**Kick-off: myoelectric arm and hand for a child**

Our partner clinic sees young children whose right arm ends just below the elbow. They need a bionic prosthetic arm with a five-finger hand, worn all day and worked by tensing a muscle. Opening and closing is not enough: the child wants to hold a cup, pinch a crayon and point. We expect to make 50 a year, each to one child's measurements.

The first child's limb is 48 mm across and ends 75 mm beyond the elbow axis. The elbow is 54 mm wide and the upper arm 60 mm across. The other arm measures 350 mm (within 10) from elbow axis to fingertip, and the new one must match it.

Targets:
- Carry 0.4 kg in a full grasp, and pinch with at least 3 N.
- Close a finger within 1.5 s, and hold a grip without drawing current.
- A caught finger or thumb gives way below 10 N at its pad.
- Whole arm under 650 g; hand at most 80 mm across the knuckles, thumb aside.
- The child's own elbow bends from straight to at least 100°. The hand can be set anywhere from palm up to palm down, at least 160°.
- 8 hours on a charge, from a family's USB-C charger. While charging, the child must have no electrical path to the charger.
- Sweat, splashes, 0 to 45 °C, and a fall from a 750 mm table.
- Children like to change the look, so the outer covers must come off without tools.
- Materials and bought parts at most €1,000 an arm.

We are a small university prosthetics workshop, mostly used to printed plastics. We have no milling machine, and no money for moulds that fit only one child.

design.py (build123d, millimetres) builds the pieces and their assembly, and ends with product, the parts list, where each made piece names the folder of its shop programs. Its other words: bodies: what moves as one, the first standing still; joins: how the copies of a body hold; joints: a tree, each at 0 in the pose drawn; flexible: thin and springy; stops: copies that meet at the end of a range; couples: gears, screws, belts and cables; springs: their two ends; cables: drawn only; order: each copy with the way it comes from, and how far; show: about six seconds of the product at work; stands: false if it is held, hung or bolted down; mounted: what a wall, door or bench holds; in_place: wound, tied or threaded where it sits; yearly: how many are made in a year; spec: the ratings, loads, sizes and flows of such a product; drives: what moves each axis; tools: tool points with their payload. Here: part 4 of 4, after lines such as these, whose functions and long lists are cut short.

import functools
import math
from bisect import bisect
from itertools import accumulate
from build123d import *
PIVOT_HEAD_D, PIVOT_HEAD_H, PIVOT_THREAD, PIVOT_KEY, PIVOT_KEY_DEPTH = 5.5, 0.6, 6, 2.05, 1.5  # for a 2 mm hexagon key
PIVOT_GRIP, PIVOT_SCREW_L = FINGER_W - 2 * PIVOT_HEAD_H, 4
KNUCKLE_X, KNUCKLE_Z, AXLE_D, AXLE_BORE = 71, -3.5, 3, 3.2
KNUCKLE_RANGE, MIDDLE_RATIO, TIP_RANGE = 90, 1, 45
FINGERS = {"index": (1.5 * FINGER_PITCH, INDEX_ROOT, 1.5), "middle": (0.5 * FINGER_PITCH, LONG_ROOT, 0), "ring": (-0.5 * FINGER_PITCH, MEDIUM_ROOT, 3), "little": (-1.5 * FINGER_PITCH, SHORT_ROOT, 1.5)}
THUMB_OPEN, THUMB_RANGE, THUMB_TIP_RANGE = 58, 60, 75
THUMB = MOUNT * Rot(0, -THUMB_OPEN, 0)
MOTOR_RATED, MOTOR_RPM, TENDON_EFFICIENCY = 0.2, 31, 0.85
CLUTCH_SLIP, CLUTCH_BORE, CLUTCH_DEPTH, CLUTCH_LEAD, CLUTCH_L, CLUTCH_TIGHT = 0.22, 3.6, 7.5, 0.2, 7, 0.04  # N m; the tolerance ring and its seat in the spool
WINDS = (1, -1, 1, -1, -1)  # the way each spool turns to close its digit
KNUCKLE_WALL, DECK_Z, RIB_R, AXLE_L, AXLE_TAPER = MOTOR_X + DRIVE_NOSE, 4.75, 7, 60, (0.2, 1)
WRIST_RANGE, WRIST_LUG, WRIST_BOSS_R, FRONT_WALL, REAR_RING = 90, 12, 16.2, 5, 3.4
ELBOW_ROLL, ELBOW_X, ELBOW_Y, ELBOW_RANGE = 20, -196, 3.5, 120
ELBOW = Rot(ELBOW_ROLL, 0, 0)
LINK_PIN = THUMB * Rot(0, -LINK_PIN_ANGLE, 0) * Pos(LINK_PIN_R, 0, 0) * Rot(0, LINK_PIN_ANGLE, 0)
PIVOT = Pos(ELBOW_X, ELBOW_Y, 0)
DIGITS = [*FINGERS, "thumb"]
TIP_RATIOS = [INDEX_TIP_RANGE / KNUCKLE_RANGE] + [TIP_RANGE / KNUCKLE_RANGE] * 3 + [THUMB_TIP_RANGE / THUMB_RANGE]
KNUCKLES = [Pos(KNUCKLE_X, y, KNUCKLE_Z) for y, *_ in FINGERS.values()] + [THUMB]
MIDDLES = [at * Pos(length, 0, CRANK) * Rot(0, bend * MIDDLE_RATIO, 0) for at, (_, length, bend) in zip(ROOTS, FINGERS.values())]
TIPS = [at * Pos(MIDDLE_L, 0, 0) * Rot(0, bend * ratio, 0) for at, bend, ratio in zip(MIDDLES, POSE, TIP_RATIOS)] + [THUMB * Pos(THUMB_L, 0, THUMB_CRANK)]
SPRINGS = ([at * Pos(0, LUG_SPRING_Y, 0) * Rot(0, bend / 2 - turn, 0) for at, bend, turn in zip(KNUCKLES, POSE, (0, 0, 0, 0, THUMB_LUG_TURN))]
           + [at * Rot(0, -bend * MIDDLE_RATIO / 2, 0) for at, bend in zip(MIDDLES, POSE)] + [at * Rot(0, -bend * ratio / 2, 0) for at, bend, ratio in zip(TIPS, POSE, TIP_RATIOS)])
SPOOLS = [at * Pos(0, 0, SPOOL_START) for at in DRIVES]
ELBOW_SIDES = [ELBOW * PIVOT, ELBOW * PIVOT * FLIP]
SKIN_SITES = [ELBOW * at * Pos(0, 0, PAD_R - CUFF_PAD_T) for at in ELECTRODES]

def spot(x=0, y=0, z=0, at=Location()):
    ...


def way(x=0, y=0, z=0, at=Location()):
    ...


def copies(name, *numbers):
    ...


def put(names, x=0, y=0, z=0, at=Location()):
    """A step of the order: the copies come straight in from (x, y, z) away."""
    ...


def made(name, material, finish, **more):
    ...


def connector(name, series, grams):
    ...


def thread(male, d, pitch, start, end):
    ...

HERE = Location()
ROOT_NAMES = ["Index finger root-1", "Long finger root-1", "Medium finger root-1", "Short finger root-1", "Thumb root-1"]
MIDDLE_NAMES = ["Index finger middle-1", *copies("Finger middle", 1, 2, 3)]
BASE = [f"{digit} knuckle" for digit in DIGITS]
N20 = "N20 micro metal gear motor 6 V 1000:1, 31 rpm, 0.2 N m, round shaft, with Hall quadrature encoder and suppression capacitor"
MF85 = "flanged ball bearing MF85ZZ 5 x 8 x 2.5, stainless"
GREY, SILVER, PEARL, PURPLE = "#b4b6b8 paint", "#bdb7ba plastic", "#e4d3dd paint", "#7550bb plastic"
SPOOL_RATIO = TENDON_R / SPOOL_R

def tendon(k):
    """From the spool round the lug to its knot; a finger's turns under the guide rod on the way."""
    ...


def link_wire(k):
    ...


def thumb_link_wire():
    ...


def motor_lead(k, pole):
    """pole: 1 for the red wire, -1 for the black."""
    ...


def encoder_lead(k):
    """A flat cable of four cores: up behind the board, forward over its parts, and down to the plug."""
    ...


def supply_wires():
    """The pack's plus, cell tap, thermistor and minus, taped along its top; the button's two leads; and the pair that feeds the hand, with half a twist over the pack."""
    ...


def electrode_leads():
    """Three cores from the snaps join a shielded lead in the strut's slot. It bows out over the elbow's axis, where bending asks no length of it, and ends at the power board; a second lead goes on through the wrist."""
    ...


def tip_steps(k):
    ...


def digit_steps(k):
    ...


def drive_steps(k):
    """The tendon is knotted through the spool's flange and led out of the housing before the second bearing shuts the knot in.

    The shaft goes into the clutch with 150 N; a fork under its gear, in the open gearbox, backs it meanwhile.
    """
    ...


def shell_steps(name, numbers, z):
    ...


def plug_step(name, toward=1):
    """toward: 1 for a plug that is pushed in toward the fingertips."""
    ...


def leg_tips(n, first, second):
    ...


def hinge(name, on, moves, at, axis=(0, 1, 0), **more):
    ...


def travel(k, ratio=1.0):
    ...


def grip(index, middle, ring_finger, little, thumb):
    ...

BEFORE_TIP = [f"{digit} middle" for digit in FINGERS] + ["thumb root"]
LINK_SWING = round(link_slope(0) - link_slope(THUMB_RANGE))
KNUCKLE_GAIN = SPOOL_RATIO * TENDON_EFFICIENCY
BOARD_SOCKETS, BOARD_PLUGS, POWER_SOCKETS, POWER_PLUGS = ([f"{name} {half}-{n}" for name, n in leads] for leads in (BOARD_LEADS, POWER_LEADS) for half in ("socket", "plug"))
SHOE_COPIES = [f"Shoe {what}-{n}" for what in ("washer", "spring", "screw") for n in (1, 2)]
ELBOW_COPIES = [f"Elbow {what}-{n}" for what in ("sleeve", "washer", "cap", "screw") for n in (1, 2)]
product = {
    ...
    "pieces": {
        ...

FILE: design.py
        **made("Knuckle axle", "stainless steel 303", "stainless steel", threads=[thread(False, 2, 0.4, [0, 0, s * AXLE_L / 2], [0, 0, s * (AXLE_L / 2 - PIVOT_THREAD)]) for s in (1, -1)]),
        **made("Index finger root", "PA12", SILVER), **made("Long finger root", "PA12", SILVER), **made("Medium finger root", "PA12", SILVER), **made("Short finger root", "PA12", SILVER), **made("Thumb root", "PA12", SILVER),
        **made("Index finger middle", "PA12", SILVER), **made("Finger middle", "PA12", SILVER), **made("Fingertip", "PA12", SILVER), **made("Finger pad", "silicone", "#8d9299 rubber"),
        **made("Lug bush", "brass C360", "brass"), **made("Return spring", "stainless spring steel 301", "stainless steel", flexible=True),
        **made("Pivot sleeve", "stainless steel 303", "stainless steel", threads=[thread(False, 2, 0.4, [0, 0, PIVOT_GRIP], [0, 0, PIVOT_GRIP - PIVOT_THREAD])]),
        "Gearmotor": {"bought": N20, "material": "steel", "finish": "zinc steel", "grams": 11.2},
        "Gearmotor shaft": {"bought": N20, "material": "steel", "finish": "steel", "grams": 0.8},
        "Slip clutch": {"bought": "tolerance ring 3 x 3.6 x 7, greased, sorted so that it slips at 0.22 N m within 5%", "material": "stainless spring steel 301", "finish": "stainless steel", "grams": 0.07, "flexible": True},
        "Spool bearing outer": {"bought": MF85, "material": "stainless steel", "finish": "stainless steel", "grams": 0.25}, "Spool bearing inner": {"bought": MF85, "material": "stainless steel", "finish": "stainless steel", "grams": 0.15},
        "Battery pack": {"bought": "lithium polymer battery 2S 803450, 7.4 V 1.5 Ah, with protection circuit, fuse, cell tap and thermistor", "material": "plastic", "finish": "blue plastic", "grams": 62},
        "Power stop button": {"bought": "sealed latching push button switch 8 mm, on-off, 30 V 3 A, with leads", "material": "brass", "finish": "chrome", "grams": 4, "threads": [thread(True, 8, 1, [0, 0, 0], [0, 0, -9])]},
        "Charge jack": {"bought": "USB Type-C receptacle G-Switch GT-USB-7051, upright, 7.5 high, 5 V 3 A", "material": "stainless steel", "finish": "stainless steel", "grams": 0.5},
        "Jack bung": {"bought": "silicone dust bung with pull tab and tether, 8.4 x 2.6 nose", "material": "silicone", "finish": "#7550bb rubber", "grams": 0.4},
        "Cover plug": {"bought": "translucent silicone blanking bung for a 3 mm hole", "material": "silicone", "finish": "clear", "grams": 0.05},
        "Shoe spring": {"bought": "stack of six stainless disc springs 6 x 3.2 x 0.3 in series, 2.7 free, 108 N at 2.1", "material": "stainless spring steel 301", "finish": "stainless steel", "grams": 0.3},
        "Shoe washer": {"bought": "small washer ISO 7092 M3, stainless", "material": "stainless steel", "finish": "stainless steel", "grams": 0.08},
        "Shoe screw": {"bought": "ISO4762 M3x16"}, "Panel nut": {"bought": "ISO4035 M8x1"}, "Tendon guide rod": {"bought": "ISO2338 3x22"},
        "Cuff strap": {"bought": "hook-and-loop strap 25 x 280", "material": "fabric", "finish": "black fabric", "grams": 6},
        "Electrode snap": {"bought": "moulded snap of a three-core electrode lead, for 4 mm studs", "material": "PVC", "finish": "grey plastic", "grams": 1},
        "Electrode": {"bought": "gelled Ag/AgCl surface EMG electrode, 20 mm, with 4 mm stud", "material": "foam", "finish": "white plastic", "grams": 0.5},
        "Wire ferrule": {"bought": "crimp sleeve for a loop in 0.6 mm wire rope", "material": "brass", "finish": "brass", "grams": 0.03},
        "Lead tie": {"bought": "cable tie 2.5 x 100, cut short", "material": "PA6", "finish": "white plastic", "grams": 0.1},
        "Wire eye": {"bought": "crimp eye for 0.6 mm wire rope, 2.4 hole", "material": "brass", "finish": "brass", "grams": 0.15},
        **connector("Motor", "Molex Pico-EZmate, 2 poles, 3 A", 0.04), **connector("Stop", "Molex Pico-EZmate, 2 poles, 3 A", 0.04), **connector("Encoder", "Molex Pico-EZmate, 4 poles, 2 A", 0.06),
        **connector("Supply", "Molex Pico-Lock 1.5, 2 poles, 3.5 A", 0.08), **connector("Pack", "Molex Pico-Lock 1.5, 4 poles, 3 A", 0.12), **connector("Lead", "JST SH, 4 poles, 1 A", 0.06),
        **{f"{side} magnet": {"bought": f"stepped neodymium disc magnet 6 x 3, step 4.5 x 1, nickel-plated, {pole} pole on the step", "material": "neodymium", "finish": "chrome", "grams": 0.55} for side, pole in (("Core", "north"), ("Shell", "south"))},
        "M2 insert": {"bought": "INSERT M2x3"}, "M3 insert": {"bought": "INSERT M3x4"},
        # Screws and pins are stainless; elbow, pivot, axle and shoe screws have a dry nylon locking patch, as liquid thread lock cracks ABS; named by their plain standard
        "Elbow washer": {"bought": "NYLON M5"}, "Elbow screw": {"bought": "ISO7380 M3x8"}, "Thumb axle": {"bought": "ISO2338 3x16"},
        "Socket screw": {"bought": "ISO10642 M3x8"}, "Spigot screw": {"bought": "ISO10642 M2x6"}, "Lid screw": {"bought": "ISO7045 M2x6"}, "Cover screw": {"bought": "ISO7045 M2x6"}, "Cap screw": {"bought": "ISO7045 M2x16"},
        "Link pin": {"bought": "ISO2338 2x12"}, "Axle screw": {"bought": "ISO7045 M2x4"}, "Power board screw": {"bought": "TAPPING 2.2x6.5"},
        "Pivot screw": {"bought": "wafer head screw M2x4, head 5.5 x 0.6, stainless, with locking patch", "material": "stainless steel", "finish": "stainless steel", "grams": 0.2, "threads": [thread(True, 2, 0.4, [0, 0, 0], [0, 0, -PIVOT_SCREW_L])]},
        "Board screw": {"bought": "TAPPING 2.2x9.5"}, "Eye screw": {"bought": "TAPPING 2.2x6.5"}, "Wire clamp screw": {"bought": "TAPPING 2.2x6.5"},
    },
    # A spring has a leg in each of two bodies, and a ferrule slides in its duct with the wire; each is listed with one body
    "bodies": {
        "cuff": ["Upper cuff-1", "Cuff pad-1", "Cuff strap-1", *copies("Electrode snap", 1, 2, 3), *copies("Electrode", 1, 2, 3)],
        "forearm": [*ELBOW_COPIES, "Socket-1", "Socket liner-1", "End pad-1", *copies("Socket screw", 1, 2, 3), *copies("M3 insert", *range(1, 6)),
                    "Battery core-1", "Battery pad-1", "Battery pack-1", "Power board-1", *copies("Power board screw", 1, 2), *POWER_SOCKETS, *POWER_PLUGS, "Charge jack-1", "Jack gasket-1", "Jack bung-1", "Cover plug-3", "Power stop button-1", "Panel nut-1",
                    "Lead tie-1", "Battery lid-1", *copies("Lid screw", 1, 2, 3, 4), *copies("M2 insert", 10, 11, 12, 13), "Wrist shoe-1", *SHOE_COPIES, "Forearm top shell-1", "Forearm bottom shell-1",
                    *copies("Core magnet", *range(5, 11)), *copies("Shell magnet", *range(5, 11)), *copies("Magnet cap", *range(5, 11))],
        "hand": ["Hand core-1", "Wrist spigot-1", "Thrust washer-1", *copies("Spigot screw", 1, 2, 3, 4), *copies("M2 insert", *range(1, 10)), *copies("Tendon guide rod", 1, 2),
                 *copies("Gearmotor", *range(1, 6)), *copies("Spool housing", *range(1, 6)), *copies("Spool bearing outer", *range(1, 11)), "Motor clamp-1", "Control board-1", *BOARD_SOCKETS, *BOARD_PLUGS, *copies("Board screw", 1, 2),
                 "Core cover-1", *copies("Cover plug", 1, 2), *copies("Cover screw", 1, 2, 3, 4), "Hand shell-1", *copies("Core magnet", 1, 2, 3, 4), *copies("Shell magnet", 1, 2, 3, 4), *copies("Magnet cap", 1, 2, 3, 4),
                 "Knuckle axle-1", *copies("Axle screw", 1, 2), *copies("Wire eye", 1, 2, 3, 4), *copies("Eye screw", 1, 2, 3, 4), *copies("Return spring", *range(1, 6)), "Thumb axle-1", "Link pin-1", "Thumb mount cap-1", "Cap screw-1"],
        "thumb link": ["Wire eye-5"],
        **{f"{digit} spool": [f"Gearmotor shaft-{n}", f"Slip clutch-{n}", f"Tendon spool-{n}", *copies("Spool bearing inner", 2 * n - 1, 2 * n)] for n, digit in enumerate(DIGITS, 1)},
        **{f"{digit} root": [ROOT_NAMES[n - 1], f"Lug bush-{n}", *([f"Pivot sleeve-{n}", f"Pivot screw-{n}", f"Return spring-{5 + n}"] if n < 5 else ["Return spring-14", "Wire ferrule-5"])] for n, digit in enumerate(DIGITS, 1)},
        **{f"{digit} middle": [MIDDLE_NAMES[n - 1], f"Return spring-{9 + n}", f"Wire ferrule-{n}"] for n, digit in enumerate(FINGERS, 1)},
        **{f"{digit} tip": [f"Fingertip-{n}", f"Finger pad-{n}", f"Wire clamp screw-{n}", f"Pivot sleeve-{4 + n}", f"Pivot screw-{4 + n}"] for n, digit in enumerate(DIGITS, 1)},
    },
    "joins": [
        # The foam pads and the strap are self-adhesive; the end pad peels off to reach the socket's screws.
        ["Cuff pad-1", "Upper cuff-1", "glue"], ["Cuff strap-1", "Upper cuff-1", "glue"], ["Socket liner-1", "Socket-1", "glue"], ["End pad-1", "Socket-1", "glue"], ["Battery pad-1", "Battery core-1", "glue"], ["Thumb axle-1", "Hand core-1", "glue"], ["Link pin-1", "Hand core-1", "glue"],
        *([f"Electrode-{n}", f"Electrode snap-{n}", "snap"] for n in (1, 2, 3)), *([f"Cover plug-{n}", "Core cover-1", "snap"] for n in (1, 2)), ["Cover plug-3", "Battery lid-1", "snap"],
        *([f"Electrode snap-{n}", "Upper cuff-1", "glue"] for n in (1, 2, 3)), ["Jack bung-1", "Charge jack-1", "press"], ["Jack bung-1", "Battery lid-1", "snap"],
        *([f"Slip clutch-{n}", f"{seat}-{n}", "press"] for n in range(1, 6) for seat in ("Tendon spool", "Gearmotor shaft")),
        *([f"Spool bearing {half}-{n}", f"{seat}-{(n + 1) // 2}", "press"] for n in range(1, 11) for half, seat in (("outer", "Spool housing"), ("inner", "Tendon spool"))),
        # The inserts are knurled and melted in, not pressed cold
        *([f"M2 insert-{n}", piece, "press"] for n, piece in enumerate(["Hand core-1"] * 8 + ["Thumb mount cap-1"] + ["Battery core-1"] * 4, 1)), *([f"M3 insert-{n}", "Battery core-1", "press"] for n in range(1, 6)),
        *([f"Core magnet-{n}", piece, "glue"] for n, piece in enumerate(["Core cover-1"] * 4 + ["Battery lid-1"] * 3 + ["Battery core-1"] * 3, 1)),
        # A cap is ABS like its shell, and solvent cement fuses the two.
        *([f"{name}-{n}", piece, "glue"] for name in ("Shell magnet", "Magnet cap") for n, piece in enumerate(["Hand shell-1"] * 4 + ["Forearm top shell-1"] * 3 + ["Forearm bottom shell-1"] * 3, 1)),
        # Each pair of magnets pulls its cap onto its post with about 7 N.
        *([f"Shell magnet-{n}", f"Core magnet-{n}", "magnet"] for n in range(1, 11)),
        *([socket, "Control board-1", "solder"] for socket in BOARD_SOCKETS), *([socket, "Power board-1", "solder"] for socket in (*POWER_SOCKETS, "Charge jack-1")),
        *([*pair, "press"] for pair in zip(BOARD_PLUGS + POWER_PLUGS, BOARD_SOCKETS + POWER_SOCKETS)),
        *([f"Lug bush-{n}", root, "glue"] for n, root in enumerate(ROOT_NAMES, 1)), *([f"Finger pad-{n}", f"Fingertip-{n}", "overmould"] for n in range(1, 6)),
    ],
    "joints": [
        # The wearer's own elbow moves and holds this hinge
        hinge("elbow", "cuff", "forearm", ELBOW * PIVOT, (0, 0, 1), range=[0, ELBOW_RANGE], holds_by="hand"),
        hinge("wrist", "forearm", "hand", HERE, (1, 0, 0), range=[-WRIST_RANGE, WRIST_RANGE], holds_by=["Wrist shoe-1", "Wrist spigot-1"]),
        *(hinge(BASE[k], "hand", f"{digit} root", KNUCKLES[k], range=travel(k)) for k, digit in enumerate(DIGITS)),
        *(hinge(f"{digit} middle joint", f"{digit} root", f"{digit} middle", MIDDLES[k], range=travel(k, MIDDLE_RATIO)) for k, digit in enumerate(FINGERS)),
        *(hinge(f"{digit} tip joint", BEFORE_TIP[k], f"{digit} tip", TIPS[k], range=travel(k, TIP_RATIOS[k])) for k, digit in enumerate(DIGITS)),
        *(hinge(f"{digit} spool", "hand", f"{digit} spool", SPOOLS[k], (0, 0, 1)) for k, digit in enumerate(DIGITS)),
        hinge("thumb link", "hand", "thumb link", LINK_PIN, range=[0, LINK_SWING]),
    ],
    "stops": [*({"joint": "elbow", "at": end, "between": ["Socket-1", "Upper cuff-1"]} for end in (0, ELBOW_RANGE)), *({"joint": "wrist", "at": end, "between": ["Hand core-1", "Battery core-1"]} for end in (-WRIST_RANGE, WRIST_RANGE)),
              *({"joint": BASE[k], "at": travel(k)[1], "between": [root, "Hand core-1"]} for k, root in enumerate(ROOT_NAMES)),
              *({"joint": f"{digit} middle joint", "at": travel(k, MIDDLE_RATIO)[1], "between": [MIDDLE_NAMES[k], ROOT_NAMES[k]]} for k, digit in enumerate(FINGERS)),
              *({"joint": f"{digit} tip joint", "at": travel(k, TIP_RATIOS[k])[1], "between": [f"Fingertip-{k + 1}", MIDDLE_NAMES[k] if k < 4 else ROOT_NAMES[k]]} for k, digit in enumerate(DIGITS))],
    # A tendon turns each root, and a link wire curls the rest. A finger's wire serves both outer joints: the springs and what is gripped share out the bend, and a pinch lays the tip on its stop.
    # The thumb's wire sets its tip: 18 degrees at 8 of the root, 50 at 30. The ratios are those of the whole stroke, from stop to stop
    "couples": [
        *({"follows": f"{digit} spool", "drive": BASE[k], "ratio": round(WINDS[k] * SPOOL_RATIO, 3), "cable": True} for k, digit in enumerate(DIGITS)),
        *({"follows": f"{digit} middle joint", "drive": BASE[k], "ratio": MIDDLE_RATIO, "cable": True} for k, digit in enumerate(FINGERS)),
        *({"follows": f"{digit} tip joint", "drive": BASE[k], "ratio": TIP_RATIOS[k], "cable": True} for k, digit in enumerate(DIGITS)),
        {"follows": "thumb link", "drive": BASE[4], "ratio": LINK_SWING / THUMB_RANGE, "cable": True},
    ],
    # The 1000:1 gearing needs about 0.29 N m to run backward, so a grip stays with the current off. The clutch slips first, and sets the peak:
    # a snag or the other hand opens a finger with 5 N at its pad and the thumb with 8, powered or not, and the gears bear no more than the motor's own 0.24 N m.
    "drives": [{"joint": BASE[k], "by": [f"Gearmotor-{k + 1}", f"Gearmotor shaft-{k + 1}"], "rated": round(MOTOR_RATED * KNUCKLE_GAIN, 2), "peak": round(CLUTCH_SLIP * KNUCKLE_GAIN, 2), "speed": round(MOTOR_RPM * 6 / SPOOL_RATIO), "brake": False} for k in range(5)],
    "tools": [{"on": "Hand core-1", "at": spot(KNUCKLE_X - 11, 0, -14), "payload_kg": 0.4}],
    # Each coil and the pivot in it get a smear of silicone grease, which leaves ABS unharmed.
    "springs": [*(leg_tips(k + 1, "hand", f"{digit} root") for k, digit in enumerate(DIGITS)), *(leg_tips(k + 6, f"{digit} root", f"{digit} middle") for k, digit in enumerate(FINGERS)),
                *(leg_tips(k + 10, BEFORE_TIP[k], f"{digit} tip") for k, digit in enumerate(DIGITS))],
    # Tendons are braided polyethylene. Link wires are 7 x 19 stainless rope of 0.45, coated with nylon to 0.6. The loop is crimped on the bench, and the eye last, at the length marked with the digit pulled onto its closed stops.
    # 7.4 V rail, 2 A at most: protected pack, power board's fuse, stop button, the charging relay's two 2 A rest contacts, plugged pair through the wrist, control board's fuse; all else is rated 3 A.
    # 5 V rail, 0.9 A: USB Type-C jack under the top shell, to the power board's BQ25887, which charges and balances the cells by their tap and thermistor, and lights a lamp.
    # It also pulls the relay, which parts both poles of the hand's feed: on the charger nothing moves, and the electrodes have no way to it.
    # 3.3 V rail, 0.15 A: regulator on the control board, for the radio controller, the encoders, the lamp and the muscle amplifier.
    # Gearmotors 1 to 5: a DRV8833 bridge each, pulsed to 6 V and limited to 0.4 A, by a red and a black wire to its own plug; a thermostat over the motors shuts the bridges off at 65 C.
    # Encoders 1 to 5: two inputs of the controller each, by a flat cable to its own plug. A digit closes until its shunt shows the rated torque, just short of slipping, or its count the end of its stroke, and opens by count.
    # Homing, at switch-on and so after a slip: all digits pay out a stroke and spring open, then the fingers and after them the thumb run to their closed stops and back.
    # Electrodes 1 to 3: two inputs and the reference of the amplifier, by the two grey leads, whose shield is grounded at the control board.
    # Both wrist leads are wired pin for pin: plus on 1 and minus on 2; the electrodes on 1 to 3 and the shield on 4.
    "cables": [*(tendon(k) for k in range(5)), *(link_wire(k) for k in range(4)), thumb_link_wire(), *(motor_lead(k, pole) for k in range(5) for pole in (1, -1)), *(encoder_lead(k) for k in range(5)), *supply_wires(), *electrode_leads()],
    "order": [
        *(step for k in range(5) for step in (tip_steps(k), digit_steps(k), drive_steps(k))),
        {"group": "thumb cap", "steps": [{"put": ["Thumb mount cap-1"]}, put("M2 insert-9", y=8, at=THUMB)]},
        {"group": "board", "steps": [{"put": ["Control board-1"]}, put(BOARD_SOCKETS, z=5)]},
        {"group": "charger", "steps": [{"put": ["Power board-1"]}, put([*POWER_SOCKETS, "Charge jack-1"], z=5), put("Jack gasket-1", z=10)]},
        {"group": "cover", "steps": [{"put": ["Core cover-1"]}, put(copies("Core magnet", 1, 2, 3, 4), z=-14), put(copies("Cover plug", 1, 2), z=6)]},
        {"group": "lid", "steps": [{"put": ["Battery lid-1"]}, put(copies("Core magnet", 5, 6, 7), z=-14), put("Cover plug-3", z=6)]},
        {"group": "padded cuff", "steps": [{"put": ["Upper cuff-1"]}, *(put(f"Electrode snap-{n}", z=-12, at=at) for n, at in enumerate(SKIN_SITES, 1)), put("Cuff pad-1", y=45, at=ELBOW)]},
        # The hand's two wrist leads are threaded through the spigot, one plug at a time, before the cover goes on.
        {"group": "hand module", "steps": [
            {"put": ["Hand core-1"]}, put(copies("M2 insert", 1, 2, 3, 4), z=10), put(copies("M2 insert", 5, 6, 7, 8), x=-10), put("Wrist spigot-1", x=-10), put(copies("Spigot screw", 1, 2, 3, 4), x=-25),
            put("@thumb drive", y=-50, at=THUMB), put(["Thumb axle-1", "Link pin-1"], y=-20, at=THUMB), put("@thumb digit", y=-25, at=THUMB), put("@thumb cap", y=-20, at=THUMB), put("Cap screw-1", y=45, at=THUMB),
            put(copies("Tendon guide rod", 1, 2), z=25), *(put(f"@{digit} drive", z=30) for digit in FINGERS),
            *(put(f"@{digit} digit", x=25, at=SPRINGS[k]) for k, digit in enumerate(FINGERS)), put("Knuckle axle-1", y=-68), put("Axle screw-1", y=10), put("Axle screw-2", y=-10),
            put(copies("Wire eye", 1, 2, 3, 4), z=10), put(copies("Eye screw", 1, 2, 3, 4), z=10),
            put("Motor clamp-1", z=20), put("@board", z=20), put(copies("Board screw", 1, 2), z=15), *(plug_step(name) for name in BOARD_PLUGS[10:]), put(BOARD_PLUGS[5:10], z=15), put(BOARD_PLUGS[:5], z=15),
            put("@cover", z=20), put(copies("Cover screw", 1, 2, 3, 4), z=15), put("Thrust washer-1", x=-25)]},
        shell_steps("Hand shell", (1, 2, 3, 4), -25), shell_steps("Forearm top shell", (5, 6, 7), -25), shell_steps("Forearm bottom shell", (8, 9, 10), 25),
        {"put": ["Battery core-1"]}, put(copies("M2 insert", 10, 11, 12, 13), z=10), put(copies("M3 insert", 1, 2, 3), x=-35), put(copies("M3 insert", 4, 5), z=25), put(copies("Core magnet", 8, 9, 10), z=35),
        put("Panel nut-1", z=30), put("Power stop button-1", y=22), put("Socket-1", x=-35), put(copies("Socket screw", 1, 2, 3), x=-110), put("End pad-1", x=-110),
        {"put": ["@padded cuff"], "path": [way(-10, 8, 0, ELBOW), way(-35)]},
        *(step for n, at in enumerate(ELBOW_SIDES, 1) for step in (put(f"Elbow washer-{n}", y=25, at=ELBOW), put(f"Elbow sleeve-{n}", z=-16, at=at), put(f"Elbow cap-{n}", z=8, at=at), put(f"Elbow screw-{n}", z=12, at=at))),
        # The electrode lead is laid into its grooves from outside, and its plug passed up through the bay's floor.
        put("Lead tie-1", z=30), put("@charger", z=30), put(copies("Power board screw", 1, 2), z=15), put("Battery pad-1", z=30), put("Battery pack-1", z=30),
        put("@hand module", x=30), put("Wrist shoe-1", z=25), *(put(copies(f"Shoe {what}", 1, 2), z=20) for what in ("washer", "spring", "screw")),
        put(POWER_PLUGS[0], z=15), plug_step(POWER_PLUGS[1]), *(plug_step(name, -1) for name in POWER_PLUGS[2:]), put("@lid", z=30), put(copies("Lid screw", 1, 2, 3, 4), z=12), put("Jack bung-1", z=20),
        put("Socket liner-1", x=-80), *(put(f"Electrode-{n}", z=-8, at=at) for n, at in enumerate(SKIN_SITES, 1)), {"put": ["Cuff strap-1"], "in_place": "threaded"},
        put("@forearm bottom shell", z=-40), put("@forearm top shell", z=40), put("@hand shell", z=30),
    ],
    "show": [
        {"move": {"elbow": 45, "wrist": -35, **grip(55.5, 20, 15, 15, 8)}, "seconds": 1.2},  # pinch, pad to pad
        {"move": grip(10, 10, 10, 10, 0), "seconds": 0.7},
        {"move": {"elbow": 80, "wrist": 60, **grip(50, 70, 70, 70, 14)}, "seconds": 1.2},  # grasp and lift
        {"move": grip(0, 85, 85, 85, 14), "seconds": 0.8},  # point
        {"move": grip(0, 0, 85, 85, 40), "seconds": 1.3},
        {"move": {"elbow": 0, "wrist": 0, **grip(0, 0, 0, 0, 0)}, "seconds": 1.4},
    ],
    "stands": False,
    "mounted": ["Upper cuff-1"],  # worn: the upper arm carries the cuff, and the residual limb the socket
    "spec": {"grams": 540, "volts": 7.4, "watts": 1, "run_hours": 8, "use": "worn, held", "celsius": [0, 45], "drop_mm": 750},
}
